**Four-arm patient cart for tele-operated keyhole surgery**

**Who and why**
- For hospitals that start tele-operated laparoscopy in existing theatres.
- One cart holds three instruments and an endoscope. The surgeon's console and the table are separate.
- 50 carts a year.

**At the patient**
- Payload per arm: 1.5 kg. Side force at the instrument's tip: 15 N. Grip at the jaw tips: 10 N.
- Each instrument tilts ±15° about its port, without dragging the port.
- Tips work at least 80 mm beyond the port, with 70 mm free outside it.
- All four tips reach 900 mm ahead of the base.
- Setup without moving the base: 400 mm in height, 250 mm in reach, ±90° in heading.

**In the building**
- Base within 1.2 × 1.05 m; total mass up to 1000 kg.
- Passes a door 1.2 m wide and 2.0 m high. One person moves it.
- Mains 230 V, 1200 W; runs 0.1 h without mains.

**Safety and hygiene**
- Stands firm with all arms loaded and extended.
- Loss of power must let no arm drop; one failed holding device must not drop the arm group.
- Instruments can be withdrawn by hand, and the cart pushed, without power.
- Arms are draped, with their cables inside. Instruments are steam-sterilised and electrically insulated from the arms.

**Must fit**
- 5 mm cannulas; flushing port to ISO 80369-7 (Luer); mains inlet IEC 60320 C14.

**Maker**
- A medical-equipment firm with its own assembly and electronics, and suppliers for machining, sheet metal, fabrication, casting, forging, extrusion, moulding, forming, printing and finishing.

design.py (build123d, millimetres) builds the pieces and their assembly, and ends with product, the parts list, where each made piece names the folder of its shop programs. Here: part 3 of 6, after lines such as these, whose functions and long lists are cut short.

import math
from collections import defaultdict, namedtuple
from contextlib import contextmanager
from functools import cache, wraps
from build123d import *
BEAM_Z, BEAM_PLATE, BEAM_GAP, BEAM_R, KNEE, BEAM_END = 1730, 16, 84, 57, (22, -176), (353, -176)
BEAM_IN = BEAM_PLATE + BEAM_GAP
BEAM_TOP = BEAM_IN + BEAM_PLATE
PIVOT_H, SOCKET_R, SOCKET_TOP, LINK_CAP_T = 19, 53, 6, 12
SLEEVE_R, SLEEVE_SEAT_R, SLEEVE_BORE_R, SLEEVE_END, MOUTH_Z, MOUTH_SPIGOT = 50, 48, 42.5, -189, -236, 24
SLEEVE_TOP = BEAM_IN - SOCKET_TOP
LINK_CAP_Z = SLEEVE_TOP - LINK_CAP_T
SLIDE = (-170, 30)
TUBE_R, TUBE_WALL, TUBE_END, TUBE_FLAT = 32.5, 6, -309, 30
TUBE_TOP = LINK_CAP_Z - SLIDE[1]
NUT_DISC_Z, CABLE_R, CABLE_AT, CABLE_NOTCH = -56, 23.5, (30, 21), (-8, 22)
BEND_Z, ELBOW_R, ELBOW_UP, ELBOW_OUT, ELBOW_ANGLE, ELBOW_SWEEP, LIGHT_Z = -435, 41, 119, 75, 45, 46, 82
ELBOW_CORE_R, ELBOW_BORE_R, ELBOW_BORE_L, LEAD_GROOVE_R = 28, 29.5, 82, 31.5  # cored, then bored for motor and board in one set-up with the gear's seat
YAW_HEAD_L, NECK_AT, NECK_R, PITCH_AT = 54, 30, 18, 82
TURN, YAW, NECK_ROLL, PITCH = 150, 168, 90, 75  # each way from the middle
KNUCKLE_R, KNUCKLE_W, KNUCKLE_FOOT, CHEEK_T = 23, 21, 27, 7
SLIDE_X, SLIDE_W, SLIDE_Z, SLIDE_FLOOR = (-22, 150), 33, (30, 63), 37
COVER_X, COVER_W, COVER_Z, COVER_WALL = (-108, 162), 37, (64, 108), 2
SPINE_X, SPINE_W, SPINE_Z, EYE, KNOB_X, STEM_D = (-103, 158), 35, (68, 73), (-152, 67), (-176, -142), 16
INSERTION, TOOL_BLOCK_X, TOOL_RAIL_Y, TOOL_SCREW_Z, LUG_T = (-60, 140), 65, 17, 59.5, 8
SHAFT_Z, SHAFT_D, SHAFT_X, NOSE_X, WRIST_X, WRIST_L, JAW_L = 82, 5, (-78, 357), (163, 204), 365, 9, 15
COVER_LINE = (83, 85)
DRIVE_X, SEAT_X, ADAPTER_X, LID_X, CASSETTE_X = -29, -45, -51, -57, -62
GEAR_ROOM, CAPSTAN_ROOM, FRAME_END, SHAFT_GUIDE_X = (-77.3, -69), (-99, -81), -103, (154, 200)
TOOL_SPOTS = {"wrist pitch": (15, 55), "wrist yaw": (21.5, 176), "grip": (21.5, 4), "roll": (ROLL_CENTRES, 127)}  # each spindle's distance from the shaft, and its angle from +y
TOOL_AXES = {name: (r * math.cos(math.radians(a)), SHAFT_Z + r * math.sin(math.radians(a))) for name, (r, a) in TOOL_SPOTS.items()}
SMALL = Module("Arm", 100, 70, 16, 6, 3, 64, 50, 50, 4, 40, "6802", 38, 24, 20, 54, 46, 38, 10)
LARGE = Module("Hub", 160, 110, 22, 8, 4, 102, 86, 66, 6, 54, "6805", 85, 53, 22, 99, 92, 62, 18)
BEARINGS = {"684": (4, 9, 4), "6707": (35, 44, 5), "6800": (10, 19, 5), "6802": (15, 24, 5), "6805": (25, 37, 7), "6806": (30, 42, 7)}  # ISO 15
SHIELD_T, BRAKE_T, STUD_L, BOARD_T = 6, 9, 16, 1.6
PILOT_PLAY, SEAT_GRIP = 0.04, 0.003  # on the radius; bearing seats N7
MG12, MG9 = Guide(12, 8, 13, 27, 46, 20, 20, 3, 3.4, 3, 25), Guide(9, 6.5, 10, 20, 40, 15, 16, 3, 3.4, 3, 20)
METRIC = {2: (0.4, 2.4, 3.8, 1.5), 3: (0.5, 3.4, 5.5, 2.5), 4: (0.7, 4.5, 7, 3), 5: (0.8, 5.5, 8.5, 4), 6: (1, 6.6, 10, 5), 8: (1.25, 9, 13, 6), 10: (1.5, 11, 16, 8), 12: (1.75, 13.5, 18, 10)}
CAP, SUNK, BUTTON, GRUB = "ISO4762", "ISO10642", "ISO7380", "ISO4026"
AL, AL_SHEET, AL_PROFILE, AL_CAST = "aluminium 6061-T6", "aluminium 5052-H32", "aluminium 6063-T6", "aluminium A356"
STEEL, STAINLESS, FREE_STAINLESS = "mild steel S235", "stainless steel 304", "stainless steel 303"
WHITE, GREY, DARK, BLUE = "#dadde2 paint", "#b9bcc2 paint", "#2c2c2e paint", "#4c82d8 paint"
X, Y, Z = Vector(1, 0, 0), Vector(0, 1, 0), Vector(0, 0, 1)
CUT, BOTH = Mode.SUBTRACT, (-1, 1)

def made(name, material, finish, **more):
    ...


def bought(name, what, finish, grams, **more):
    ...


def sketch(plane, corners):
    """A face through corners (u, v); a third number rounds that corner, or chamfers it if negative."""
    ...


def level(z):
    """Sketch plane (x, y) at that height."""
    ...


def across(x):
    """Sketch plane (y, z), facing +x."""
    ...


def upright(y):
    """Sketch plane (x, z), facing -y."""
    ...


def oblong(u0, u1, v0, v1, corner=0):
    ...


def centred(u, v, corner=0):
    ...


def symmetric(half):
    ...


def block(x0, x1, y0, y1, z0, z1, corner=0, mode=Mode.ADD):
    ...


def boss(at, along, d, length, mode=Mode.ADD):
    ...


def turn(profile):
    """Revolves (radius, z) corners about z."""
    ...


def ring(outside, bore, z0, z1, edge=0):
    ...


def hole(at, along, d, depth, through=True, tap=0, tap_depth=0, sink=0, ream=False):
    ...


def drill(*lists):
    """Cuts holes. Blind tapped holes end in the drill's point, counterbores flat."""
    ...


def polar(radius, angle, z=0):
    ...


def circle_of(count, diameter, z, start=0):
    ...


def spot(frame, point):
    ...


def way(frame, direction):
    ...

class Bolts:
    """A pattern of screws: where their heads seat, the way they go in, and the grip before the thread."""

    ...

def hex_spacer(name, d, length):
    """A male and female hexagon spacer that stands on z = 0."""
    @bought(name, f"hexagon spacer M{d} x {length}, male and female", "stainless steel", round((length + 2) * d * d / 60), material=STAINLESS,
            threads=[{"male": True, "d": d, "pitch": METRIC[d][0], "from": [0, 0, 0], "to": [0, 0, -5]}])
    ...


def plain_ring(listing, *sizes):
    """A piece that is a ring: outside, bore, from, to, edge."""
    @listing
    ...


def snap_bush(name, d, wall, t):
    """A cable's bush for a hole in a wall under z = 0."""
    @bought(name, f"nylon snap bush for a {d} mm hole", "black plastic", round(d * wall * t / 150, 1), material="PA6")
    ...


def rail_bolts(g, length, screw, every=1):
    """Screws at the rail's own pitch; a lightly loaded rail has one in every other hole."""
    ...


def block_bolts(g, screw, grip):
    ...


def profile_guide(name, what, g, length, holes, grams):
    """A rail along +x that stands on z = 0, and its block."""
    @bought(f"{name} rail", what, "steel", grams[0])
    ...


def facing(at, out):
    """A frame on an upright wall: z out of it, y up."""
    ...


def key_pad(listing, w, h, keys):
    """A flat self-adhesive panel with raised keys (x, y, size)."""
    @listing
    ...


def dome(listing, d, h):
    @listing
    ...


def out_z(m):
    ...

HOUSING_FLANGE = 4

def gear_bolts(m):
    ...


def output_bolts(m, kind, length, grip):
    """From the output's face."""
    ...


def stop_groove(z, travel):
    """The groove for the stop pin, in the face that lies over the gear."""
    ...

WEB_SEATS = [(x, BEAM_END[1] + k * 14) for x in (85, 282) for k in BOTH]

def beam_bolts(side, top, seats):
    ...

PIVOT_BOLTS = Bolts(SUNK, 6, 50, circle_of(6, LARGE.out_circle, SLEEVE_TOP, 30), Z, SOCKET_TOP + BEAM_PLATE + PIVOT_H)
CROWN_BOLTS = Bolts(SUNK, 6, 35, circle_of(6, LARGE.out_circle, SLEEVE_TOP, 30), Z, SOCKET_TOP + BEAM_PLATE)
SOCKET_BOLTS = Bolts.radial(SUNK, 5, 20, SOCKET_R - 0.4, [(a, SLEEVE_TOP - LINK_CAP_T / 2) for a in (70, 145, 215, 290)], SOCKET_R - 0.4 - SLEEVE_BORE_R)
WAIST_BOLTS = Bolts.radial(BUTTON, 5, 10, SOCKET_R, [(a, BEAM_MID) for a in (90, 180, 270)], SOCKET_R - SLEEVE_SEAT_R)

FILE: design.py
@made("Beam web", AL, GREY)
def make_beam_web():
    low, high, end = BEAM_PLATE, BEAM_IN, BEAM_END[0] - SOCKET_R - 0.5
    with BuildPart() as p:
        extrude(sketch(upright(BEAM_END[1] + 22), [(64.5, low), (222, low), (222, low + 36, 9), (266, low + 36, 9), (266, low), (end, low), (end, high), (266, high),
                                                   (266, high - 14, 9), (104, high - 14, 9), (104, high), (64.5, high)]), 44)
        drill(beam_bolts(1, True, WEB_SEATS).tapped(), beam_bolts(1, False, WEB_SEATS).tapped(), [hole((165, BEAM_END[1] - 22, low + 38), Y, 10, 44)])
    return p.part


def link_socket(name, finish, grooves=()):
    @made(name, AL, finish)
    def make():
        ribs = [c for z in grooves for c in ((SOCKET_R, z + 1), (SOCKET_R - 1, z + 1), (SOCKET_R - 1, z - 1), (SOCKET_R, z - 1))]
        with BuildPart() as p:
            turn([(15, BEAM_IN), (SOCKET_R, BEAM_IN, -0.5), *ribs, (SOCKET_R, BEAM_PLATE + 0.3, -0.5), (SLEEVE_SEAT_R, BEAM_PLATE + 0.3, -1), (SLEEVE_SEAT_R, SLEEVE_TOP), (15, SLEEVE_TOP)])
            drill(PIVOT_BOLTS.clear(end=SOCKET_TOP), SOCKET_BOLTS.clear(end=5, sunk=0.4), WAIST_BOLTS.clear(), [hole((*CABLE_AT, BEAM_IN), -Z, 8, SOCKET_TOP)])
        return p.part
    return make


make_link_socket, make_bright_link_socket = link_socket("Link socket", WHITE), link_socket("Bright link socket", "chrome", (78, 68, 48, 38))


@made("Pivot neck", AL, GREY)
def make_pivot_neck():
    top = BEAM_TOP + PIVOT_H
    with BuildPart() as p:
        turn([(19, BEAM_TOP, -0.5), (37, BEAM_TOP, -0.5), (37, top + 2, -0.5), (LARGE.pilot / 2 + 0.02, top + 2, -0.3), (LARGE.pilot / 2 + 0.02, top), (19, top, -0.5)])
        drill(PIVOT_BOLTS.clear(SOCKET_TOP + BEAM_PLATE))
    return p.part


@made("Link crown", AL, "chrome")
def make_link_crown():
    with BuildPart() as p:
        ring(68, 0, BEAM_TOP, BEAM_TOP + 36, 1)
        for at in circle_of(6, 72, BEAM_TOP + 36):
            boss(at, -Z, 20, 14, CUT)
        drill(CROWN_BOLTS.tapped())
    return p.part


# ---------------------------------------------------------------- vertical links

LINK_RAIL_R = TUBE_FLAT + MG12.total
LINK_RAIL_Z = SLEEVE_END + MOUTH_SPIGOT + 1
LINK_RAIL_L = LINK_CAP_Z - 1 - LINK_RAIL_Z
LINK_BLOCK_Z = SLEEVE_END + MOUTH_SPIGOT - SLIDE[0] + MG12.long / 2
TUBE_BORE_R = TUBE_R - TUBE_WALL


def on_sleeve(z):
    return Plane((LINK_RAIL_R, 0, z), Z, -X).location


LINK_RAIL_BOLTS = [Bolts.radial(SUNK, 3, length, r - 0.2, [(0, LINK_RAIL_Z + 10 + k * MG12.pitch) for k in used], r - 0.2 - LINK_RAIL_R)
                   for r, length, used in ((SLEEVE_R, 12, (0, 2, 4)), (SLEEVE_SEAT_R, 10, (7, 9)))]
LINK_BLOCK_BOLTS = block_bolts(MG12, 8, 5).moved(on_sleeve(LINK_BLOCK_Z))
MOUTH_BOLTS = Bolts.radial(SUNK, 3, 12, SLEEVE_R - 0.2, [(a, SLEEVE_END + 12) for a in (60, 180, 300)], SLEEVE_R - 0.2 - SLEEVE_BORE_R)
DISC_BOLTS = Bolts.radial(SUNK, 4, 12, TUBE_R - 0.5, [(a, NUT_DISC_Z + 6) for a in (65, 115, 245, 295)], TUBE_WALL - 0.5)
LINK_NUT_BOLTS = Bolts(CAP, 3, 16, circle_of(4, 32, NUT_DISC_Z, 45), Z, 12)
LINK_MOTOR_BOLTS = Bolts(CAP, 4, 12, circle_of(4, 28, LINK_CAP_Z + 7, 45), -Z, 7)
FOOT_Z = BEND_Z + ELBOW_UP + 3
FOOT_BOLTS = output_bolts(SMALL, CAP, 16, 9).moved(Pos(0, 0, FOOT_Z))
LINK_DRIVE = "ball screw 12 x 4 on a servo motor 24 V 100 W, 0.32 N m, with driver, two encoders and brake 0.35 N m"
LINK_MOTOR_D, LINK_MOTOR_Z = 40, LINK_CAP_Z - 85
LAMP_ANGLES, LAMP_Z, LAMP_DOTS = (125, 305), -64, [9 * (k - 1.5) for k in range(4)]
LAMP_NOTCH = 9
SLEEVE_LAMPS = [Rot(0, 0, angle) * Pos(0, 0, LAMP_Z) for angle in LAMP_ANGLES]

make_link_rail, make_link_block = profile_guide("Link", "profile rail size 12, tapped from below, with MGN12H block", MG12, LINK_RAIL_L,
                                                [h for b in LINK_RAIL_BOLTS for h in b.moved(on_sleeve(LINK_RAIL_Z).inverse()).tapped(6)], (160, 54))


@made("Sleeve", AL, WHITE)
def make_sleeve():
    seat = SLEEVE_SEAT_R - 0.03
    with BuildPart() as p:
        turn([(SLEEVE_BORE_R, SLEEVE_END), (SLEEVE_R, SLEEVE_END, -1), (SLEEVE_R, -34), (SLEEVE_R - 1, -34), (SLEEVE_R - 1, -32), (SLEEVE_R, -32),
              (SLEEVE_R, -0.3), (seat, -0.3), (seat, SLEEVE_TOP, -1), (SLEEVE_BORE_R, SLEEVE_TOP)])
        block(0, LINK_RAIL_R, -6.05, 6.05, SLEEVE_END, SLEEVE_TOP, mode=CUT)  # the rail's seat
        drill(*(b.clear(sunk=0.2) for b in (*LINK_RAIL_BOLTS, MOUTH_BOLTS)), SOCKET_BOLTS.clear(SOCKET_R - 0.4 - seat), WAIST_BOLTS.tapped(SLEEVE_SEAT_R - SLEEVE_BORE_R),
              [hole(spot(at, (SLEEVE_R, 0, z)), way(at, -X), 3.2, SLEEVE_R - SLEEVE_BORE_R) for at in SLEEVE_LAMPS for z in LAMP_DOTS])
    return p.part


@bought("Sleeve lamp", "self-adhesive LED strip with four light pipes, 24 V 0.3 W", "#c8f6ff plastic", 1)
def make_sleeve_lamp():
    with BuildPart() as p:
        ring(2 * SLEEVE_BORE_R, 2 * SLEEVE_BORE_R - 3, -18, 18)
        block(0, SLEEVE_R, -3, 3, -18, 18, mode=Mode.INTERSECT)
        for z in LAMP_DOTS:
            boss((SLEEVE_R, 0, z), -X, 3, SLEEVE_R - SLEEVE_BORE_R + 1)
    return p.part


@made("Sleeve mouth", AL, WHITE)
def make_sleeve_mouth():
    top, spigot = SLEEVE_END + MOUTH_SPIGOT, SLEEVE_BORE_R - 0.05
    with BuildPart() as p:
        turn([(TUBE_R + 1, MOUTH_Z), (SLEEVE_R, MOUTH_Z, 3), (SLEEVE_R, SLEEVE_END, -1), (spigot, SLEEVE_END), (spigot, top, -1), (36, top, -0.5), (36, MOUTH_Z + 2), (TUBE_R + 1, MOUTH_Z + 2)])
        drill(MOUTH_BOLTS.tapped(SLEEVE_BORE_R - 36))
    return p.part


make_wiper = plain_ring(bought("Wiper", "felt wiper ring 64 x 72 x 4", "felt", 1, material="felt"), 72, 2 * TUBE_R - 1, MOUTH_Z + 2, MOUTH_Z + 6, 0.5)
make_guide_bush = plain_ring(made("Guide bush", "acetal (POM)", "white plastic"), 72.06, 2 * TUBE_R + 0.2, MOUTH_Z + 6, SLEEVE_END + MOUTH_SPIGOT - 0.5, 0.5)  # the rail's end keeps it in


@made("Link tube", STAINLESS, "chrome")
def make_link_tube():
    with BuildPart() as p:
        ring(2 * TUBE_R, 2 * TUBE_BORE_R, TUBE_END, TUBE_TOP)
        block(TUBE_FLAT, 40, -20, 20, LINK_BLOCK_Z - MG12.long / 2 - 1, TUBE_TOP, mode=CUT)
        block(-40, CABLE_NOTCH[0], -40, 40, TUBE_TOP - CABLE_NOTCH[1], TUBE_TOP, mode=CUT)
        drill(DISC_BOLTS.clear(sunk=0.5), [hole((TUBE_FLAT, s.Y, s.Z), -X, 3.4, 6) for s, _ in LINK_BLOCK_BOLTS.seats],
              [hole((-TUBE_R, s.Y, s.Z), X, 7, TUBE_R + s.X, False) for s, _ in LINK_BLOCK_BOLTS.seats])
    return p.part


@made("Tube foot", STAINLESS, "chrome")
def make_tube_foot():
    pilot, spigot = SMALL.pilot / 2 + 0.02, TUBE_BORE_R - 0.1
    with BuildPart() as p:
        turn([(7, FOOT_Z, -0.5), (pilot, FOOT_Z), (pilot, FOOT_Z - 2, -0.3), (TUBE_R, FOOT_Z - 2, -0.3), (TUBE_R, TUBE_END), (spigot, TUBE_END), (spigot, FOOT_Z + 9, -0.5), (7, FOOT_Z + 9, -1)])
        extrude(stop_groove(FOOT_Z - 2, TURN), 3, dir=Z, mode=CUT)
        drill(FOOT_BOLTS.clear())
    return p.part


make_foot_bush = snap_bush("Foot bush", 14, FOOT_BOLTS.grip, 2)


@made("Link cap", AL, "aluminium")
def make_link_cap():
    with BuildPart() as p:
        ring(2 * SLEEVE_BORE_R - 0.1, 0, LINK_CAP_Z, SLEEVE_TOP, 0.5)
        for angle in LAMP_ANGLES:  # the sleeve's lamps pass here
            boss(polar(SLEEVE_BORE_R, angle, LINK_CAP_Z), Z, LAMP_NOTCH, LINK_CAP_T, CUT)
        drill(SOCKET_BOLTS.tapped(), LINK_MOTOR_BOLTS.clear(sunk=5), [hole((*at, SLEEVE_TOP), -Z, d, LINK_CAP_T) for at, d in ((CABLE_AT, 8), ((0, 0), 16))])
    return p.part


@made("Nut disc", AL, "aluminium")
def make_nut_disc():
    with BuildPart() as p:
        ring(2 * TUBE_BORE_R - 0.2, 24.1, NUT_DISC_Z, NUT_DISC_Z + 12, 0.3)
        block(3 - CABLE_R, CABLE_R - 3, -TUBE_R, TUBE_R, NUT_DISC_Z, NUT_DISC_Z + 12, mode=Mode.INTERSECT)
        drill(DISC_BOLTS.tapped(), LINK_NUT_BOLTS.clear())
    return p.part


@bought("Link motor", LINK_DRIVE, "black paint", 520)
def make_link_motor():
    with BuildPart() as p:
        ring(LINK_MOTOR_D, 0, LINK_MOTOR_Z, LINK_CAP_Z, 1)
        boss((0, 0, LINK_MOTOR_Z), Z, 12.1, 30, CUT)
        drill(LINK_MOTOR_BOLTS.tapped())
    return p.part


make_link_ball_screw = plain_ring(bought("Link ball screw", LINK_DRIVE, "steel", 230), 12, 0, -242, LINK_MOTOR_Z + 29.9, 0.5)


@bought("Link nut", LINK_DRIVE, "steel", 110)
def make_link_nut():
    z = NUT_DISC_Z + 12
    with BuildPart() as p:
        turn([(6.05, z - 24), (12, z - 24, -0.5), (12, z), (19.5, z), (19.5, z + 6), (6.05, z + 6)])
        drill(LINK_NUT_BOLTS.tapped(6))
    return p.part


# ---------------------------------------------------------------- elbows

SLANT = Rot(180 - ELBOW_ANGLE, 0, 0)  # z along the yaw axis, y toward the neck
ELBOW_ENDS = [Pos(0, 0, ELBOW_UP), SLANT * Pos(0, 0, ELBOW_OUT)]
MODULE_IN = Pos(0, 0, 3 - out_z(SMALL))
GEAR_SEAT = out_z(SMALL) - 3 + HOUSING_FLANGE
YAW_CLOCK, HEAD_BORE_R = 30, 29
YAW_BOLTS = output_bolts(SMALL, CAP, 12, 4).moved(Rot(0, 0, YAW_CLOCK))
SEAT_GRUBS = Bolts.radial(GRUB, 3, 5, SMALL.gear / 2 + 5, [(a, -10) for a in (0, 180)], -1).moved(*ELBOW_ENDS)
MID_BEND = Pos(0, -ELBOW_SWEEP, ELBOW_SWEEP * math.tan(math.radians(ELBOW_ANGLE / 2))) * Rot(-ELBOW_ANGLE / 2, 0, 0) * Pos(0, ELBOW_SWEEP, 0)
BEND_PLUG = Bolts.radial(GRUB, 6, 6, ELBOW_R - 0.5, [(135, 0)], -0.5).moved(MID_BEND)
HEAD_LAMP = facing(polar(ELBOW_R, 180, 20), -X)
CAP_BOLTS = Bolts(SUNK, 3, 12, circle_of(2, 67, YAW_HEAD_L + 6, 45), -Z, 6)
SCALLOP_AT, SCALLOP_D, BUTTON_LEAD_Y = (0, -ELBOW_R - 16), 40, 9
# The neck, its drive and the knuckle are drawn from the pitch axis, as the carrier is
NECK_FRAME = Plane((0, PITCH_AT, NECK_AT), Z, Y).location
NECK_DRIVE_Z, NECK_END, NECK_CUP, NECK_HOLLOW, NECK_BEARING_Z, NECK_SLOT = -114, -62, (21.5, 8), 8, -53, (7.5, 5)
NECK_JOURNAL, NECK_SEAT, NECK_BEARING_W = BEARINGS["6707"]
NECK_DRIVE_BOLTS = Bolts(CAP, 3, 10, circle_of(6, 30, NECK_DRIVE_Z - 3.5)[1:], Z, 3.5)  # the cables rise where the sixth would be
CUP_BOLTS = Bolts.radial(SUNK, 3, 10, NECK_CUP[0] - 0.3, [(a, NECK_END + 3.5) for a in (0, 90, 180)], NECK_CUP[0] - 0.2 - NECK_JOURNAL / 2)
DRIVER_X, DRIVER_Z, DRIVER = 33, (23.5, 42), (26, 17, 8)  # the drivers of neck and pitch lie in a bay of the yaw head


def elbow_body(stock=0):
    """The elbow's outside, with stock on both end faces."""
    with BuildPart() as p:
        with BuildLine() as path:
            FilletPolyline((0, 0, ELBOW_UP + stock), (0, 0, 0), spot(ELBOW_ENDS[1], (0, 0, stock)), radius=ELBOW_SWEEP)
        with BuildSketch(level(ELBOW_UP + stock)):
            Circle(ELBOW_R)
        sweep(path=path.line)
        revolve(sketch(Plane.XZ, [(ELBOW_R - 2, LIGHT_Z - 2.5), (ELBOW_R + 1, LIGHT_Z - 3.5), (ELBOW_R + 1, LIGHT_Z + 3.5), (ELBOW_R - 2, LIGHT_Z + 2.5)]), Axis.Z, mode=CUT)
    return p.part


def elbow_core(past):
    """The room in the elbow, running that far past both ends."""
    with BuildPart() as p:
        boss((0, 0, -10), Z, 2 * ELBOW_CORE_R - 0.4, ELBOW_UP + 10 + past)
        boss(spot(SLANT, (0, 0, -12)), way(SLANT, Z), 2 * ELBOW_CORE_R, ELBOW_OUT + 12 + past)
    return p.part


def elbow_bore():
    """The room round motor and board, with a groove for the light ring's leads."""
    with BuildSketch() as s:
        Circle(ELBOW_BORE_R)
        with Locations((LEAD_GROOVE_R - 11, 0)):
            Circle(11)
    return s.face()


@made("Elbow", AL_CAST, WHITE)
def make_elbow():
    bore = elbow_bore()
    with BuildPart() as p:
        add(elbow_body())
        add(elbow_core(1), mode=CUT)
        for end in ELBOW_ENDS:
            boss(end.position, way(end, -Z), SMALL.gear + 0.04, GEAR_SEAT, CUT)
            extrude(end * bore, ELBOW_BORE_L, dir=way(end, -Z), mode=CUT)
            drill(gear_bolts(SMALL).moved(end * MODULE_IN).tapped())
        drill(SEAT_GRUBS.tapped(ELBOW_R - SMALL.gear / 2), BEND_PLUG.tapped(ELBOW_R - ELBOW_CORE_R), [hole((ELBOW_R - 2, 0, LIGHT_Z), -X, 3, ELBOW_R - ELBOW_CORE_R)])
    return p.part


make_light_ring = plain_ring(bought("Light ring", "silicone LED ring 78 x 83 x 5, 24 V 0.5 W", "#c8f6ff plastic", 4, material="silicone"), 2 * ELBOW_R + 1, 2 * ELBOW_R - 4, LIGHT_Z - 2.5, LIGHT_Z + 2.5)


def head_bays():
    """Outline and depth of the drivers' bay, of the cables' way down to the neck actuator's bore, and of the groove between the two."""
    top, back = level(YAW_HEAD_L), PITCH_AT + NECK_DRIVE_Z
    with BuildSketch(top) as groove:
        SlotArc(Edge.make_three_point_arc(*(polar(1 - back, angle) for angle in (-88, -56, -24))), 11)
    return [(sketch(top, oblong(16, DRIVER_X, -18.5, 18.5, 4.2)), 40), (sketch(top, oblong(-4.5, 4.5, back - 6, -20, 4.2)), YAW_HEAD_L - NECK_AT + 5), (groove.sketch.face(), 7)]


@made("Yaw head", AL, WHITE)
def make_yaw_head():
    pilot, bays = SMALL.pilot / 2 + 0.02, head_bays()
    with BuildPart() as p:
        turn([(12, 0), (pilot, 0), (pilot, -2, -0.3), (ELBOW_R, -2, -2), (ELBOW_R, YAW_HEAD_L), (HEAD_BORE_R, YAW_HEAD_L, -0.5), (HEAD_BORE_R, YAW_BOLTS.grip), (12, YAW_BOLTS.grip, -1)])
        extrude(stop_groove(-2, YAW), 3, dir=Z, mode=CUT)
        boss(spot(NECK_FRAME, Z * NECK_DRIVE_Z), Y, NECK_SEAT + 0.04, 2 * ELBOW_R, CUT)
        for outline, depth in bays:
            extrude(outline, depth, dir=-Z, mode=CUT)
        drill(YAW_BOLTS.clear(), CAP_BOLTS.tapped(), NECK_DRIVE_BOLTS.moved(NECK_FRAME).clear(sunk=5.5), [hole(HEAD_LAMP.position, way(HEAD_LAMP, -Z), 8, ELBOW_R - HEAD_BORE_R)])
    return p.part


@made("Yaw cap", AL, WHITE)
def make_yaw_cap():
    z, spigot = YAW_HEAD_L, HEAD_BORE_R - 0.1
    with BuildPart() as p:
        turn([(0, z - 1.5), (spigot, z - 1.5, -0.4), (spigot, z), (ELBOW_R, z), (ELBOW_R, z + 6, 4), (23, z + 6), (19, z + 1), (0, z + 1)])
        boss((*SCALLOP_AT, z + 2), Z, SCALLOP_D, 4, CUT)
        drill(CAP_BOLTS.clear(), [hole((0, BUTTON_LEAD_Y, z + 1), -Z, 4, 2.5)])
    return p.part


@bought("Head lamp", "panel LED indicator 8 mm, 24 V 0.3 W", "#c8f6ff plastic", 2)
def make_head_lamp():
    with BuildPart() as p:
        turn([(0, -12), (3.95, -12), (3.95, 0), (7, 0), (7, 2, 1.5), (0, 2)])
    return p.part


make_port_clutch_button = dome(bought("Port clutch button", "self-adhesive push button 30 mm, 24 V", "chrome", 8), 32, 5)

NECK_BOLTS = Bolts(CAP, 3, 35, circle_of(4, 28.6, NECK_END + NECK_SLOT[1], 45), Z, -KNUCKLE_FOOT - NECK_END - NECK_SLOT[1])
PITCH_GRUB = Bolts.radial(GRUB, 4, 6, 17, [(180, -KNUCKLE_FOOT - 8)], -1)
PITCH_WALL, PITCH_CABLE_Y, PITCH_MOTOR_Z, PITCH_MOTOR_D = 7, -14.5, (-58, -22), 22
COIL_DEPTH, COIL_R = 3.6, (17.3, 13)  # the carrier's cable lies like a clock spring in the knuckle's side
PITCH_AXIS = Rot(-90, 0, 0)  # z along the pitch axis
PITCH_CASE_BOLTS = Bolts(SUNK, 3, 10, circle_of(4, 30, COIL_DEPTH - KNUCKLE_W, 45), Z, PITCH_WALL - COIL_DEPTH).moved(PITCH_AXIS)
CHEEK_Y = KNUCKLE_W + 1
# The slide turns on a 6806 in the knuckle and a 6800 in the idle cheek, 42 apart: a tilt of 6.6 N m and its weight put 175 N on each, of the 840 that the smaller bears
PITCH_JOURNAL, PITCH_SEAT, PITCH_BEARING_W = BEARINGS["6806"]

PITCH_BEARING_Y, PITCH_CASE_D = KNUCKLE_W - PITCH_BEARING_W, 40
PITCH_SHAFT_D, PITCH_SHAFT_FLAT, PITCH_SHAFT_END, PITCH_SHAFT_PLAY, PITCH_INPUT_Z = 4, 1.5, -10, 0.03, (-19, -7.5)
PITCH_OUT_BOLTS = Bolts(CAP, 3, 10, circle_of(6, 22, CHEEK_Y + 4), -Z, 4).moved(PITCH_AXIS)
# The pitch motor is small and fast: 0.025 N m x 600 x 0.6 give 9 N m, and 6000 rpm give 60 degrees a second
PITCH_RATIO = 600
PITCH_GEAR = f"right-angle gearbox {PITCH_RATIO}:1, a face gear stage and a strain wave gear size 11, with D-bore input and absolute output encoder"
PITCH_MOTOR = "flat brushless motor 22 mm, 24 V 20 W, 0.025 N m, with D-shaft, encoder, brake 0.03 N m and flying lead"
NECK_DRIVE = "hollow servo actuator 44 x 52: strain wave gear size 11, 100:1, motor 24 V 30 W, with two encoders and brake 0.16 N m, bore 8"


def cheek_bolts(side):
    return Bolts(CAP, 4, 16, [(x, side * (CHEEK_Y + CHEEK_T / 2), SLIDE_FLOOR) for x in (-13, 14)], -Z, SLIDE_FLOOR - SLIDE_Z[0])


@bought("Neck actuator", NECK_DRIVE, "black paint", 280)
def make_neck_actuator():
    with BuildPart() as p:
        ring(NECK_SEAT - 0.02, NECK_HOLLOW, NECK_DRIVE_Z, NECK_END - 2.5, 0.5)
        boss((0, 0, NECK_END), -Z, 34.1, 9, CUT)
        drill(NECK_DRIVE_BOLTS.tapped())
    return p.part


@bought("Neck actuator output", NECK_DRIVE, "steel", 90)
def make_neck_actuator_output():
    (rim, deep), seat, hollow = NECK_CUP, NECK_JOURNAL / 2 - 0.08, NECK_HOLLOW / 2
    with BuildPart() as p:
        turn([(hollow, NECK_END - 8.95), (17, NECK_END - 8.95), (17, NECK_END - 2), (rim, NECK_END - 2), (rim, NECK_END + deep), (seat, NECK_END + deep, -0.4), (seat, NECK_END), (hollow, NECK_END, 3)])
        drill(CUP_BOLTS.clear(sunk=0.3))
    return p.part


@bought("Forearm driver", "miniature brushless servo driver 24 V 3 A, CAN FD, with two encoder inputs, brake output and plugs", "black plastic", 9)
def make_forearm_driver():  # bonded to the yaw head, which cools it
    with BuildPart() as p:
        extrude(sketch(level(0), centred(DRIVER[0] / 2, DRIVER[1] / 2, 1)), DRIVER[2])
    return p.part


def neck_slots():
    """Room for the heads of the knuckle's screws, and the way of the carrier's cable from the bore into the wall."""
    return [Rot(0, 0, angle) * sketch(level(NECK_END), centred(NECK_R + 6, NECK_SLOT[0] / 2)) for angle in (45, 135)] + [sketch(level(NECK_END), oblong(-3.3, 3.3, -NECK_R - 6, 0))]


@made("Neck", AL, WHITE)
def make_neck():
    bore, journal, shoulder, collar = PITCH_MOTOR_D / 2 + 0.02, NECK_JOURNAL / 2 + 0.005, NECK_BEARING_Z + NECK_BEARING_W, NECK_SEAT / 2 - 0.3
    free = NECK_JOURNAL / 2 - 0.1
    with BuildPart() as p:
        turn([(bore, NECK_END, -0.3), (free, NECK_END, -0.3), (free, NECK_BEARING_Z - 1), (journal, NECK_BEARING_Z), (journal, shoulder), (journal + 1.2, shoulder), (journal + 1.2, shoulder + 0.5),
              (collar, shoulder + 0.5), (collar, shoulder + 1.5), (NECK_R, shoulder + 7), (NECK_R, -KNUCKLE_FOOT, -0.3), (bore, -KNUCKLE_FOOT, -0.3)])
        for slot in neck_slots():
            extrude(slot, NECK_SLOT[1], mode=CUT)
        drill(NECK_BOLTS.clear(), PITCH_GRUB.tapped(7), CUP_BOLTS.tapped(6.4), [hole((0, PITCH_CABLE_Y, -KNUCKLE_FOOT), -Z, 4.5, -KNUCKLE_FOOT - NECK_END - NECK_SLOT[1])])
    return p.part


@made("Knuckle", AL, BLUE)
def make_knuckle():
    with BuildPart() as p:
        with BuildSketch(upright(KNUCKLE_W)):
            Circle(KNUCKLE_R)
            add(sketch(level(0), symmetric([(NECK_R, -KNUCKLE_FOOT, 2), tuple(polar(KNUCKLE_R, -11))[:2]])))
        extrude(amount=2 * KNUCKLE_W)
        boss((0, KNUCKLE_W, 0), -Y, PITCH_CASE_D + 0.04, 2 * KNUCKLE_W - PITCH_WALL, CUT)
        boss((0, KNUCKLE_W, 0), -Y, PITCH_SEAT + 0.03, PITCH_BEARING_W, CUT)
        with BuildSketch(upright(COIL_DEPTH - KNUCKLE_W)):
            Circle(KNUCKLE_R - 2)
            add(sketch(level(0), oblong(-9, 4, 1.5 - KNUCKLE_FOOT, 0, 3.2)))
        extrude(amount=COIL_DEPTH, mode=CUT)
        extrude(sketch(upright(PITCH_WALL - KNUCKLE_W), oblong(-4, 4, 1.5 - KNUCKLE_FOOT, -16, 3.2)), PITCH_WALL, mode=CUT)
        boss((0, 0, PITCH_MOTOR_Z[1]), -Z, PITCH_MOTOR_D + 0.04, KNUCKLE_FOOT, CUT)
        boss((0, COIL_DEPTH - KNUCKLE_W, 0), -Y, 12.5, COIL_DEPTH + 1)
        boss((0, -KNUCKLE_W, 0), -Y, 10.01, 6)
        drill(NECK_BOLTS.tapped(), PITCH_CASE_BOLTS.clear(), [hole((0, 0, PITCH_MOTOR_Z[1]), Z, 8, 3), hole((0, PITCH_CABLE_Y, -KNUCKLE_FOOT), Z, 4.5, 8)])
    return p.part


@bought("Pitch gear case", PITCH_GEAR, "steel", 170)
def make_pitch_gear_case():
    with BuildPart() as p:
        boss((0, PITCH_WALL - KNUCKLE_W, 0), Y, PITCH_CASE_D, PITCH_BEARING_Y + KNUCKLE_W - PITCH_WALL - 0.5)
        boss((0, KNUCKLE_W, 0), -Y, PITCH_JOURNAL + 0.1, KNUCKLE_W - 9, CUT)
        boss((0, 9, 0), -Y, 14.1, 13, CUT)
        boss((0, 0, 0), -Z, 7.1, 21, CUT)
        drill(PITCH_CASE_BOLTS.tapped())
    return p.part


@bought("Pitch gear output", PITCH_GEAR, "steel", 55)
def make_pitch_gear_output():
    with BuildPart() as p:
        boss((0, 9.1, 0), Y, PITCH_JOURNAL - 0.02, CHEEK_Y - 9.1)
        chamfer(p.edges().sort_by(Axis.Y)[-1], 0.5)
        boss((0, CHEEK_Y, 0), Y, 10, 3)
        boss((0, 9.1, 0), -Y, 14, 13)
        drill(PITCH_OUT_BOLTS.tapped())
    return p.part


@bought("Pitch motor", PITCH_MOTOR, "black paint", 70)
def make_pitch_motor():
    with BuildPart() as p:
        ring(PITCH_MOTOR_D, 0, *PITCH_MOTOR_Z, 0.5)
        boss((0, 0, PITCH_MOTOR_Z[1]), -Z, PITCH_SHAFT_D + 0.05, 10, CUT)
    return p.part


@bought("Pitch motor shaft", PITCH_MOTOR, "steel", 2)
def make_pitch_motor_shaft():
    r = PITCH_SHAFT_D / 2
    with BuildPart() as p:
        ring(PITCH_SHAFT_D - PITCH_SHAFT_PLAY, 0, PITCH_MOTOR_Z[1] - 9.9, PITCH_SHAFT_END, 0.4)
        block(PITCH_SHAFT_FLAT - PITCH_SHAFT_PLAY / 2, r, -r, r, PITCH_MOTOR_Z[1] + 1, PITCH_SHAFT_END, mode=CUT)
    return p.part


@bought("Pitch gear input", PITCH_GEAR, "steel", 2)
def make_pitch_gear_input():
    """It comes fitted in the gearbox. The motor's shaft slides in without force, and drives it by the flat."""
    (mouth, end), r = PITCH_INPUT_Z, PITCH_SHAFT_D / 2
    with BuildPart() as p:
        turn([(r, mouth, -0.5), (3.5, mouth), (3.5, end), (r, end)])
        extrude(sketch(upright(0), [(r, mouth + 0.6), (r + 0.3, mouth + 0.6), (r + 0.3, end), (PITCH_SHAFT_FLAT, end), (PITCH_SHAFT_FLAT, mouth + 1.6)]), r, both=True)
    return p.part


def cheek(name, side):
    @made(name, AL, BLUE)
    def make():
        with BuildPart() as p:
            extrude(sketch(upright(side * (CHEEK_Y + CHEEK_T / 2) + CHEEK_T / 2), [(-20, SLIDE_Z[0]), (-20, -20, 20), (20, -20, 20), (20, 8), (24, SLIDE_Z[0])]), CHEEK_T)
            if side > 0:
                drill(PITCH_OUT_BOLTS.clear(sunk=CHEEK_T - PITCH_OUT_BOLTS.grip), [hole((0, CHEEK_Y + CHEEK_T, 0), -Y, 10, CHEEK_T, ream=True)])
            else:
                boss((0, -CHEEK_Y, 0), -Y, BEARINGS["6800"][1] - 2 * SEAT_GRIP, 5, CUT)
                boss((0, -CHEEK_Y, 0), -Y, 15, 5.5, CUT)
                way_up = [(-11, 5, 3.2), (-4, 11), (8, 11, 3.2), (8, SLIDE_Z[0] + 1), (-1, SLIDE_Z[0] + 1), (-1, 19, 4), (-8, 17, 3.2), (-15.5, 10, 3.2)]  # the cable's way to the slide
                extrude(sketch(upright(-CHEEK_Y), way_up), 4, mode=CUT)
            drill(cheek_bolts(side).tapped())
        return p.part
    return make


make_drive_cheek, make_idle_cheek = cheek("Drive cheek", 1), cheek("Idle cheek", -1)


# ---------------------------------------------------------------- carriers

TOOL_RAIL_X, TOOL_RAIL_L = -98, 246
LUG_X = (TOOL_BLOCK_X - MG9.long / 2 - INSERTION[1] - LUG_T, TOOL_BLOCK_X + MG9.long / 2 - INSERTION[0])
PAD_Z, NUT_PAD_Z = SPINE_Z[0] - MG9.total, TOOL_SCREW_Z - 7.5
SPINE_T = SPINE_Z[1] - SPINE_Z[0]
SPINE_TAIL = [(SPINE_X[0], 22.5), (-78, 31), (-69, SPINE_W - 0.1)]
ALONG = Rot(0, 90, 0)  # z toward the tip
ON_SHAFT = Pos(0, 0, SHAFT_Z) * ALONG


def on_spine(side, x):
    return Pos(x, side * TOOL_RAIL_Y, SPINE_Z[0]) * Rot(180, 0, 0)


TOOL_RAIL_BOLTS = rail_bolts(MG9, TOOL_RAIL_L, 8, every=2)
TOOL_BLOCK_BOLTS = block_bolts(MG9, 12, 9.2).moved(*(on_spine(s, TOOL_BLOCK_X) for s in BOTH))
TOOL_NUT_BOLTS = Bolts(CAP, 3, 12, [(TOOL_BLOCK_X + s * 6, 0, NUT_PAD_Z - 9) for s in BOTH], Z, 9)
SADDLE_BOLTS = Bolts(SUNK, 3, 10, [(95, s * 12, SLIDE_Z[0] - 4) for s in BOTH], Z, 4)
LUG_SCREWS = [Bolts(SUNK, 3, 10, [(x + LUG_T / 2, s * 8, SPINE_Z[1]) for s in BOTH], -Z, SPINE_T) for x in LUG_X]
FEED_AT = Pos(LUG_X[0], 0, TOOL_SCREW_Z) * ALONG
CLIP_BORE, CLIP_GROOVE = 3.2, 0.7  # DIN 6799
FEED_BEARING_Z, FEED_FLOAT = LUG_X[1] - LUG_X[0] + 1.5, 0.15
FEED_CLIP_Z = FEED_BEARING_Z + BEARINGS["684"][2] + FEED_FLOAT
FEED_BOLTS = Bolts(CAP, 2, 8, circle_of(2, 12, LUG_T - 2.5), -Z, LUG_T - 2.5)
BRACKET_T, SLIDE_ENTRY = 6, (3, -CHEEK_Y - 1, SLIDE_FLOOR)
FLANK_BOLTS = Bolts(BUTTON, 5, 6, [(120, s * SLIDE_W, 49) for s in BOTH], [Y, -Y], 0)
SLIDE_LAMPS, BUMPER_X = [facing((115, s * SLIDE_W, SLIDE_Z[0] + 3.5), Y * s) for s in BOTH], 130
SPINDLES = {name: Pos(0, *at) * ALONG for name, at in TOOL_AXES.items()}  # z as the carrier's x
TOOL_MOTOR_L, HEXAGON, HEXAGON_PLAY, SPRING_X, DISC_D = 60, 3, 0.08, (-43, -36), 10
SPRING_D, SPRING_WIRE, SPRING_FREE = 5.5, 0.4, 11
DOG_W, DOG_H, DOG_ASIDE = 2.5, 1.4, 0.6  # tongue and slot lie off the middle, so that each disc catches in one position only
TIPS_Z = SPINE_Z[1] + 0.6  # clear of the tips of the rails' screws
DISC_FACE, DISC_TRAVEL = CASSETTE_X + 2, DOG_H + 0.3  # where the instrument's discs meet the adapter's, and how far these give way to a tongue
TOOL_MOTOR_BOLTS = Bolts(CAP, 2, 10, circle_of(2, 12, DRIVE_X - BRACKET_T), Z, BRACKET_T)
TOOL_BRACKET_BOLTS, SEAT_BOLTS = (Bolts(SUNK, 3, 12, [(x - BRACKET_T / 2, s * 9, SPINE_Z[0]) for s in BOTH], Z, SPINE_T) for x in (DRIVE_X, SEAT_X))
THUMB_SCREWS, THUMB_D = Bolts(CAP, 4, 16, [(CASSETTE_X, s * 22.5, 98) for s in BOTH], X, ADAPTER_X - CASSETTE_X), 8
LATCH_Y, LATCH_Z, LATCH_T, LATCH_BARB, LATCH_ROOT, LATCH_SWING = (27.2, 31.5), (87, 93), 2.8, 0.8, -90, 2.2
PEGS, PEG_D = [(s * 11, 79) for s in BOTH], 4  # they clock the cassette on the adapter, and take the motors' torque
CASSETTE_SEAM, GUIDE_TUBE_D = CASSETTE_X - 2, 8
TONGUE_W, SNOUT_W, SNOUT_TOP, NOSE_Z = 7, 7.5, 88, 60
NOSE_BOLTS = Bolts(CAP, 3, 12, [(NOSE_X[0] + x, 0, SPINE_Z[0] - 2.5) for x in (6, 30)], Z, 2.5 + SPINE_T)
FLAT_WAY_X, LOOP_WAY_X = 38, 153  # where the insertion motor's flat cable and the carrier's own cable come up through the spine
CARRIER_BOARD_AT, CARRIER_BOARD, CARRIER_SPACER_L = Pos(92, 0, SPINE_Z[1]) * Rot(0, 0, 180), (44, 28), 14  # over the guide tube
CARRIER_STUDS = [(i * (CARRIER_BOARD[0] - 4), k * (CARRIER_BOARD[1] - 4)) for i in BOTH for k in BOTH]
ROSETTE_T = 2.2
COVER_BOLTS = Bolts(SUNK, 3, 10, [(x, s * (COVER_W + ROSETTE_T), sum(SPINE_Z) / 2) for s in BOTH for x in (-64, 122)], [Y, Y, -Y, -Y], ROSETTE_T + COVER_W - SPINE_W + 0.1)
CARRIER_LAMPS = [(-50, s * 8) for s in BOTH]
FEED_DRIVE = "ball screw 6 x 2 on a DC servo motor 16 mm, 24 V 20 W, 0.02 N m, with multi-turn absolute encoder, brake 0.03 N m and flat cable"
TOOL_DRIVE = "DC gear motor 16 mm, 24 V 10 W, 62:1, 0.45 N m, with hexagon shaft and multi-turn absolute encoder"

make_insertion_rail, make_insertion_block = profile_guide("Insertion", "profile rail size 9 with MGN9H block", MG9, TOOL_RAIL_L, rail_bolts(MG9, TOOL_RAIL_L, 8).clear(sunk=3.5), (93, 26))
make_carrier_spacer = hex_spacer("Carrier spacer", 3, CARRIER_SPACER_L)


@made("Slide", AL, BLUE)
def make_slide():
    (x0, x1), (z0, z1), pad = SLIDE_X, SLIDE_Z, MG9.long / 2 - 1
    with BuildPart() as p:
        extrude(sketch(level(z0), [(x0, -SLIDE_W, 5), (x1, -SLIDE_W, 22), (x1, SLIDE_W, 22), (x0, SLIDE_W, 5)]), z1 - z0)
        block(x0, x1, -28, 28, PAD_Z, z1, mode=CUT)
        block(x0, x1, -6.8, 6.8, NUT_PAD_Z, z1, mode=CUT)
        block(x0 - 10, TOOL_BLOCK_X - pad, -28, 28, 47, z1, 6, CUT)
        block(TOOL_BLOCK_X + pad, x1 + 10, -28, 28, 47, z1, 6, CUT)
        block(x0 + 4, TOOL_BLOCK_X - pad, -28, 28, SLIDE_FLOOR, z1, 6, CUT)
        block(TOOL_BLOCK_X + pad, x1 - 14, -28, 28, SLIDE_FLOOR, z1, 6, CUT)
        block(x1 - 10, x1, -SLIDE_W, SLIDE_W, z0 + 9, z1, mode=CUT)  # it leaves a lip in front
        block(x0 + 4, 19, -29.5, 29.5, SLIDE_FLOOR, z1, 3.2, CUT)
        for s in BOTH:  # the cable runs forward in one, and its loop rolls in the other
            block(x0 + 10, x1 - 20, s * TOOL_RAIL_Y - 3.3, s * TOOL_RAIL_Y + 3.3, SLIDE_FLOOR, z1, mode=CUT)
        for y in (SLIDE_W + 2, 2 - SLIDE_W):
            for ends in ((-14, 10), (20, 112)):  # a rib stands between the two
                extrude(sketch(upright(y), oblong(*ends, z0 + 7, z1 - 6, 6)), 4, mode=CUT)
        drill(*(cheek_bolts(s).clear() for s in BOTH), TOOL_BLOCK_BOLTS.clear(sunk=PAD_Z - TOOL_BLOCK_BOLTS.grip - z0), TOOL_NUT_BOLTS.clear(sunk=NUT_PAD_Z - TOOL_NUT_BOLTS.grip - z0),
              SADDLE_BOLTS.tapped(SLIDE_FLOOR - z0), [hole(SLIDE_ENTRY, -Z, 10, SLIDE_FLOOR - z0), hole((x0, 0, 41), X, 4, 4)],
              FLANK_BOLTS.tapped(5), [hole((x, s * (SLIDE_W - 2), 47), Y * -s, 3.5, 3) for s in BOTH for x in (38, 92)])
        for at in SLIDE_LAMPS:  # its leads come in through the floor
            inner = spot(at, Z * -9)
            drill([hole(at.position, way(at, -Z), 2.5, 9), hole((inner.X, inner.Y, SLIDE_FLOOR), -Z, 6, 5.5, False)])
    return p.part


@bought("Slide lamp", "self-adhesive LED strip 20 x 5 with four lenses and leads, 3 V 5 mA", "#c8f6ff plastic", 0.3)
def make_slide_lamp():
    with BuildPart() as p:
        block(-10, 10, -2.5, 2.5, 0, 0.6, 1)
        for k in range(4):
            boss((5 * k - 7.5, 0, 0), Z, 3, 1.4)
    return p.part


make_slide_bumper = plain_ring(bought("Slide bumper", "self-adhesive polyurethane bumper 16 x 6", "grey rubber", 1.4, material="rubber"), 16, 0, -6, 0, 0.5)
make_slide_bush = snap_bush("Slide bush", 10, SLIDE_FLOOR - SLIDE_Z[0], 1)
make_arm_clutch_button = key_pad(bought("Arm clutch button", "self-adhesive hold-to-run push button, oblong, two make contacts, with terminals for two lamps", "black plastic", 5), 16, 50, [(0, y, 13) for y in (-15, 0, 15)])


@made("Saddle", "PA12", WHITE)
def make_saddle():
    top, half = SLIDE_Z[0], SLIDE_W - 1
    with BuildPart() as p:
        extrude(sketch(upright(half), [(-24, top), (-24, 8, 14), (14, 5, 60), (52, 18, 60), (86, top - 4), (102, top - 4, 2), (102, top)]), 2 * half)
        block(-30, 84, -24, 24, 0, top, mode=CUT)
        block(-30, 26, -CHEEK_Y - CHEEK_T - 0.5, CHEEK_Y + CHEEK_T + 0.5, 0, top, mode=CUT)
        for s in BOTH:
            boss((38, s * half, 21), Y * -s, 7, 1.5, CUT)
            extrude(sketch(upright(s * half + 0.6), [(6, top + 1), (6, 23, 2), (40, 17, 20), (68, 25, 2), (68, top + 1)]), 1.2, mode=CUT)
        drill(SADDLE_BOLTS.clear())
    return p.part


@made("Spine", AL, "aluminium")
def make_spine():
    w = SPINE_W - 0.1
    half = [(SPINE_X[0] + 12, 3.5, 2), (SPINE_X[0], 3.5), *SPINE_TAIL, (132, w), (SPINE_X[1], 23, 2), (SPINE_X[1], 20), (LOOP_WAY_X - 4, 20, 2), (LOOP_WAY_X - 4, 14, 2), (SPINE_X[1], 14),
            (SPINE_X[1], TONGUE_W, 2), (SHAFT_GUIDE_X[1], TONGUE_W, 2)]
    with BuildPart() as p:
        extrude(sketch(level(SPINE_Z[0]), half + [(c[0], -c[1], *c[2:]) for c in half[::-1]]), SPINE_T)
        block(FLAT_WAY_X - 3, FLAT_WAY_X + 3, -12, 12, *SPINE_Z, 2, CUT)
        drill(TOOL_RAIL_BOLTS.moved(*(on_spine(s, TOOL_RAIL_X) for s in BOTH)).tapped(SPINE_T), *(b.clear() for b in LUG_SCREWS), TOOL_BRACKET_BOLTS.clear(), SEAT_BOLTS.clear(),
              NOSE_BOLTS.clear(NOSE_BOLTS.grip - SPINE_T), COVER_BOLTS.tapped(), [hole(spot(CARRIER_BOARD_AT, at), -Z, 2.5, SPINE_T, tap=3, tap_depth=SPINE_T) for at in CARRIER_STUDS])
    return p.part


@made("Motor lug", AL, "aluminium")
def make_motor_lug():
    with BuildPart() as p:
        block(LUG_X[0], LUG_X[0] + LUG_T, -12, 12, SPINE_Z[0] - 18, SPINE_Z[0])
        drill(LUG_SCREWS[0].tapped(), FEED_BOLTS.moved(FEED_AT * Rot(0, 0, 35)).clear(sunk=2.5), [hole((LUG_X[0] + LUG_T, 0, TOOL_SCREW_Z), -X, 6.4, LUG_T)])
    return p.part


@made("Bearing lug", AL, "aluminium")
def make_bearing_lug():
    with BuildPart() as p:
        block(LUG_X[1], LUG_X[1] + LUG_T, -12, 12, SPINE_Z[0] - 18, SPINE_Z[0])
        drill(LUG_SCREWS[1].tapped(), [hole((LUG_X[1] + LUG_T, 0, TOOL_SCREW_Z), -X, 9.02, LUG_T, ream=True)])
    return p.part


@bought("Insertion motor", FEED_DRIVE, "chrome", 60)
def make_insertion_motor():
    with BuildPart() as p:
        ring(16, 0, -54, 0, 0.3)
        boss((0, 0, 0), -Z, 6.1, 15, CUT)
        drill(FEED_BOLTS.moved(Rot(0, 0, 35)).tapped())
    return p.part


@bought("Insertion ball screw", FEED_DRIVE, "steel", 56)
def make_insertion_ball_screw():
    """The motor's bearings locate it. The end bearing slides on without force, and floats between a shoulder and a clip, so that the screw is free to grow with heat."""
    shoulder, journal, groove, end = FEED_BEARING_Z - FEED_FLOAT, (BEARINGS["684"][0] - 0.02) / 2, FEED_CLIP_Z, FEED_CLIP_Z + CLIP_GROOVE + 1.2
    with BuildPart() as p:
        turn([(0, -14.9), (3, -14.9), (3, shoulder, -0.5), (journal, shoulder), (journal, groove), (CLIP_BORE / 2, groove), (CLIP_BORE / 2, groove + CLIP_GROOVE),
              (journal, groove + CLIP_GROOVE), (journal, end, -0.3), (0, end)])
    return p.part


@bought("Insertion nut", FEED_DRIVE, "steel", 26)
def make_insertion_nut():
    with BuildPart() as p:
        block(TOOL_BLOCK_X - 11, TOOL_BLOCK_X + 11, -6.5, 6.5, NUT_PAD_Z, TOOL_SCREW_Z + 6.5)
        drill([hole((TOOL_BLOCK_X - 11, 0, TOOL_SCREW_Z), X, 6.1, 22)], [h._replace(tap_depth=3.8) for h in TOOL_NUT_BOLTS.tapped(2.8)])
    return p.part


def bulkhead(x, bore):
    """A plate across the spine, with a hole for each spindle and one for the guide tube."""
    extrude(sketch(across(x), symmetric([(32, SPINE_Z[1]), (32, 95, 3), (23, 104, 3)])), -BRACKET_T)
    drill([hole((x - BRACKET_T, *at), X, bore, BRACKET_T) for at in TOOL_AXES.values()], [hole((x - BRACKET_T, 0, SHAFT_Z), X, GUIDE_TUBE_D + 0.3, BRACKET_T, sink=GUIDE_TUBE_D + 2)])


@made("Tool motor bracket", AL, "aluminium")
def make_tool_motor_bracket():
    with BuildPart() as p:
        bulkhead(DRIVE_X, 6.5)
        drill(TOOL_BRACKET_BOLTS.tapped(), TOOL_MOTOR_BOLTS.moved(*SPINDLES.values()).clear())
    return p.part


@made("Adapter seat", AL, "aluminium")
def make_adapter_seat():
    with BuildPart() as p:
        bulkhead(SEAT_X, DISC_D + 0.5)
        for s in BOTH:  # clear of the tips of the rails' screws
            extrude(sketch(across(SEAT_X), oblong(s * TOOL_RAIL_Y - 3.5, s * TOOL_RAIL_Y + 3.5, SPINE_Z[0], SPINE_Z[1] + 1, 1)), -BRACKET_T, mode=CUT)
        drill(SEAT_BOLTS.tapped(), THUMB_SCREWS.tapped(BRACKET_T))
    return p.part


@bought("Tool motor", TOOL_DRIVE, "steel", 50)
def make_tool_motor():
    with BuildPart() as p:
        ring(16, 0, DRIVE_X, DRIVE_X + TOOL_MOTOR_L, 0.3)
        boss((0, 0, DRIVE_X), Z, 6.05, 8, CUT)
        drill(TOOL_MOTOR_BOLTS.tapped())
    return p.part


def hexagon(across_flats, z):
    return sketch(level(z), [tuple(at)[:2] for at in circle_of(6, across_flats / math.cos(math.pi / 6), 0)])


@bought("Tool motor shaft", TOOL_DRIVE, "steel", 4)
def make_tool_motor_shaft():
    with BuildPart() as p:
        ring(6, 0, SPRING_X[1], DRIVE_X + 7.9)
        extrude(hexagon(HEXAGON, ADAPTER_X + 3.5), SPRING_X[1] - ADAPTER_X - 3.5)
    return p.part


def dog_slot(z):
    """The slot across a disc's face."""
    return sketch(level(z), oblong(DOG_ASIDE - DOG_W / 2 - 0.03, DOG_ASIDE + DOG_W / 2 + 0.03, -8, 8))


def dog_flanks(z):
    """What is cut from a disc's face to leave its tongue."""
    return [sketch(level(z), oblong(DOG_ASIDE + s * DOG_W / 2, s * 9, -8, 8)) for s in BOTH]


make_disc_spring = plain_ring(made("Disc spring", STAINLESS, "stainless steel"), SPRING_D, SPRING_D - 2 * SPRING_WIRE, 0, SPRING_X[1] - SPRING_X[0])


@made("Drive disc", FREE_STAINLESS, "stainless steel")
def make_drive_disc():
    """It gives way on the motor's hexagon, by the height of both tongues, until the motor has turned each slot under its tongue."""
    z, r = SPRING_X[0], DISC_D / 2
    with BuildPart() as p:
        turn([(HEXAGON / 2, z), (r + 1, z), (r + 1, z - 1.5), (r, z - 1.5), (r, ADAPTER_X, -0.3), (HEXAGON / 2, ADAPTER_X)])
        extrude(hexagon(HEXAGON + HEXAGON_PLAY, ADAPTER_X), z - ADAPTER_X, mode=CUT)
        extrude(dog_slot(ADAPTER_X), DOG_H + 0.2, mode=CUT)
    return p.part


# The sterile adapter comes with the drape, whose film is sealed in between plate and lid, and closes round the far end of the guide tube.
# It has no metal, and keeps 5 mm of creepage and more between the instrument's metal and the carrier's
ADAPTER_SECTION = symmetric([(34.3, TIPS_Z, 1), (34.3, 93, 3), (23, 104.8, 3)])
DISC_FLANGE = (LID_X + 0.3, LID_X + 1.8)


def latch_window(side, reach):
    return oblong(side * LATCH_Y[0], side * (LATCH_Y[1] + reach), LATCH_Z[0] - 0.6, LATCH_Z[1] + 0.6, 1.1)


@made("Adapter plate", "PC", "clear")
def make_adapter_plate():
    floor = DISC_FLANGE[1] + DISC_TRAVEL
    with BuildPart() as p:
        extrude(sketch(across(LID_X), ADAPTER_SECTION), ADAPTER_X - LID_X)
        for at in TOOL_AXES.values():
            boss((LID_X, *at), X, DISC_D + 2.6, floor - LID_X, CUT)
        for s in BOTH:
            extrude(sketch(across(LID_X), latch_window(s, 6)), floor - LID_X, mode=CUT)
        drill(THUMB_SCREWS.clear(LID_X - CASSETTE_X), [hole((floor, *at), X, DISC_D + 0.5, ADAPTER_X - floor) for at in TOOL_AXES.values()],
              [hole((LID_X, 0, SHAFT_Z), X, GUIDE_TUBE_D + 0.1, ADAPTER_X - LID_X)])
    return p.part


@made("Adapter lid", "PC", "clear")
def make_adapter_lid():
    t = LID_X - CASSETTE_X
    with BuildPart() as p:
        extrude(sketch(across(CASSETTE_X), ADAPTER_SECTION), t)
        for s in BOTH:
            extrude(sketch(across(CASSETTE_X), latch_window(s, 0)), t, mode=CUT)
        drill(THUMB_SCREWS.clear(end=t), [hole((CASSETTE_X, *at), X, DISC_D + 0.5, t) for at in TOOL_AXES.values()], [hole((CASSETTE_X, *at), X, PEG_D + 0.2, t, sink=PEG_D + 1.5) for at in PEGS],
              [hole((CASSETTE_X, 0, SHAFT_Z), X, SHAFT_D + 0.2, t, sink=SHAFT_D + 5)])  # a funnel for the jaws
    return p.part


make_guide_tube = plain_ring(made("Guide tube", "PC", "clear"), GUIDE_TUBE_D, SHAFT_D + 0.2, LID_X, NOSE_X[1])  # the shaft's sterile way through the carrier


@made("Adapter disc", "acetal (POM)", "white plastic")
def make_adapter_disc():
    """It passes the torque on, and insulates the instrument from the motor. It floats on the drive disc's spring, so that the instrument latches however its tongues stand."""
    (back, front), r = DISC_FLANGE, DISC_D / 2
    with BuildPart() as p:
        turn([(0, DISC_FACE), (r, DISC_FACE, -0.3), (r, back), (r + 1, back), (r + 1, front), (r, front), (r, ADAPTER_X + DOG_H, -0.3), (0, ADAPTER_X + DOG_H)])
        extrude(dog_flanks(ADAPTER_X), DOG_H, mode=CUT)
        extrude(dog_slot(DISC_FACE), DOG_H + 0.2, mode=CUT)
    return p.part


@bought("Thumb screw", f"insulating knurled thumb screw M4 x 16, glass-filled nylon, head {THUMB_D} x {THUMB_D}", "white plastic", 0.8, material="PA6-GF30",
        threads=[{"male": True, "d": THUMB_SCREWS.d, "pitch": METRIC[THUMB_SCREWS.d][0], "from": [0, 0, 0], "to": [0, 0, -THUMB_SCREWS.length]}])
def make_thumb_screw():
    r = THUMB_SCREWS.d / 2
    with BuildPart() as p:
        turn([(0, -THUMB_SCREWS.length), (r, -THUMB_SCREWS.length, -0.4), (r, 0), (THUMB_D / 2, 0), (THUMB_D / 2, THUMB_D, -1), (0, THUMB_D)])
    return p.part


@made("Nose", AL, "chrome")
def make_nose():
    with BuildPart() as p:
        block(*NOSE_X, -10, 10, NOSE_Z, SPINE_Z[1] - 0.3, 1)
        block(*NOSE_X, -TONGUE_W - 0.3, TONGUE_W + 0.3, *SPINE_Z, mode=CUT)
        drill(NOSE_BOLTS.clear(end=NOSE_BOLTS.grip - SPINE_T, sunk=SPINE_Z[1] - NOSE_BOLTS.grip - NOSE_Z))
    return p.part


@made("Shaft guide", AL, "aluminium")
def make_shaft_guide():
    """It holds the guide tube's far end, and takes the side force on the shaft."""
    x0, x1 = SHAFT_GUIDE_X
    with BuildPart() as p:
        block(x0, x1, -SNOUT_W, SNOUT_W, SPINE_Z[1], SNOUT_TOP)
        drill([hole((x0, 0, SHAFT_Z), X, GUIDE_TUBE_D + 0.1, x1 - x0, sink=GUIDE_TUBE_D + 2)], NOSE_BOLTS.tapped(SHAFT_Z - GUIDE_TUBE_D / 2 - SPINE_Z[1]))
    return p.part


@made("Carrier board", "FR4", "green")
def make_carrier_board():
    with BuildPart() as p:
        extrude(sketch(level(0), centred(*CARRIER_BOARD)), BOARD_T)
        for at in CARRIER_STUDS:
            boss((*at, 0), Z, 3.2, BOARD_T, CUT)
    return p.part


def carrier_body(wall):
    def section(x, w, top):
        return sketch(across(x), symmetric([(w - wall, COVER_Z[0] - wall), (w - wall, top - 14 - 0.4 * wall, 5 - wall), (w - 13 - 0.4 * wall, top - wall, 5 - wall)]))
    with BuildPart() as p:
        loft([section(COVER_X[0] + wall, 27, 102), section(-80, COVER_W, COVER_Z[1]), section(134, COVER_W, COVER_Z[1]), section(COVER_X[1] - wall, 26, 103)], ruled=True)
    return p.part


def cassette_side(gap):
    """The part of the carrier's skin that comes off with the instrument."""
    seam, sill = CASSETTE_SEAM + gap, TIPS_Z - gap
    return [(seam, 120), (seam, sill + 4), (seam - 8, sill + 4), (seam - 8, sill), (COVER_X[0] - 1, sill), (COVER_X[0] - 1, 120)]


@made("Carrier cover", "PA12", WHITE)
def make_carrier_cover():
    front, sill = COVER_X[1], SPINE_Z[1] + 0.2
    with BuildPart() as p:
        add(carrier_body(0))
        add(carrier_body(COVER_WALL), mode=CUT)
        rim = [(-69, COVER_W - 1), (-80, COVER_W - 1), (COVER_X[0] + 1, 26), (COVER_X[0] + 1, 0), (SPINE_X[0] - 0.3, 0), *((x - 0.3, y + 0.3) for x, y in SPINE_TAIL)]
        for s in BOTH:  # a stout rim round the spine's tail, under the cassette
            extrude(sketch(level(SPINE_Z[0] - 1.5), [(x, s * y) for x, y in rim]), SPINE_T + 2)
        block(COVER_X[0] - 1, SPINE_X[0], -11, 11, 60, SPINE_Z[0] + 2.3, mode=CUT)
        extrude(sketch(upright(50), cassette_side(0.3)), 100, mode=CUT)
        extrude(sketch(upright(10), [(front - 1, sill), (front + 24, sill), (front + 24, 93, 3), (front - 1, 93)]), 20)
        block(front - 3, front + 25, -SNOUT_W - 0.4, SNOUT_W + 0.4, SPINE_Z[1], SNOUT_TOP + 0.4, mode=CUT)
        block(front - 3, front + 1, -10.5, 10.5, NOSE_Z, sill, mode=CUT)
        block(front + 8, front + 19, -5, 5, 90.5, 93, 3.5, CUT)
        for s in BOTH:
            block(CASSETTE_SEAM, 132, s * (COVER_W - 0.6), s * (COVER_W + 1), *COVER_LINE, mode=CUT)
        for x, y in CARRIER_LAMPS:
            block(x - 12.1, x + 12.1, y - 3.1, y + 3.1, COVER_Z[1] - 3, COVER_Z[1] + 1, 3.1, CUT)
        drill(COVER_BOLTS.clear(ROSETTE_T))
    return p.part


@bought("Cover rosette", "anodised countersunk washer M3 x 11", "#4c82d8 paint", 0.4, material=AL)
def make_cover_rosette():
    with BuildPart() as p:
        turn([(1.7, 0), (5.5, 0), (5.5, ROSETTE_T, 1.5), (3.36, ROSETTE_T), (1.7, ROSETTE_T - 1.66)])
    return p.part


@bought("Carrier lamp", "LED light bar 24 x 6 x 3 with leads, 3 V 10 mA", "#c8f6ff plastic", 0.6)
def make_carrier_lamp():
    with BuildPart() as p:
        with BuildSketch():
            SlotOverall(24, 6)
        extrude(amount=3)
    return p.part


# ---------------------------------------------------------------- instruments: z along the shaft, which fits a 5 mm cannula

FORK_GAP, PIN_D, PIN_PLAY, RIVET_HEAD = 1.3, 1.5, 0.03, (1, 2.3)  # the head's radius, and its distance from the middle
WRIST_R, WRIST_NECK, WRIST_SHOULDER, WRIST_FLOOR = 2.15, 1.1, 3.1, WRIST_L - 3  # a drum of WRIST_R lies about each pin
GROOVE_R, GROOVE_W, GROOVE_RUN_OUT, WRIST_GROOVES, JAW_GROOVE = 1.9, 0.5, 3, (-0.8, 0, 0.8), 0.6  # each tendon has a groove of its own on the drums
JAW_BACK, JAW_LAP = 2, 3.5
CHANNEL, CHANNEL_D = (Vector(1.6, 0.6, WRIST_SHOULDER), Vector(0.55, 1.45, WRIST_FLOOR)), 1.1
TENDON_D, CAPSTAN_R, ANCHORS = 0.45, 2.5, (-97.5, -92.5, -87)
JAW_LANES, PITCH_LANE = {1: (0.35, 0), -1: (0.35, 0.7)}, (0.35, -0.7)  # where the tendons pass the seal, and their twins opposite
IDLER_R, IDLER_ROOT, IDLER_W, IDLER_SLOT, IDLER_PIN_L = 3.1, 2.6, 1.1, 1.2, 10
IDLERS = {"wrist pitch": (90 + TOOL_SPOTS["wrist pitch"][1], 2.85, -93), "wrist yaw": (270, 4, -86.2), "grip": (90, 4, -86.2)}  # each pair: angle about the shaft, distance from it, place along it
IDLER_BLOCK, IDLER_BLOCK_END = (6, 6.5), -95.5
IDLER_NOTCH = (-1.6, IDLERS["wrist pitch"][2] + IDLER_R + 0.4)  # inner end and floor of the notch for the wrist's idlers
CLIP_X, JOURNALS = FRAME_END - 0.15, (6, 4)
FRAME_SECTION, FRAME_FLOOR = symmetric([(25.5, TIPS_Z), (25.5, 87), (13.5, 99.5)]), 79
CASSETTE_BOLTS = Bolts(SUNK, 3, 10, [(COVER_X[0], s * 13, 79) for s in BOTH], X, FRAME_END - COVER_X[0])
INSERT_D, INSERT_L = 4.6, 5.7
STEM_X, FLUSH_AT, FLUSH_END = (KNOB_X[1] - 12, COVER_X[0]), 1.1, SHAFT_X[1] - 10  # the flush tube lies under the tendons, and ends just short of the seal
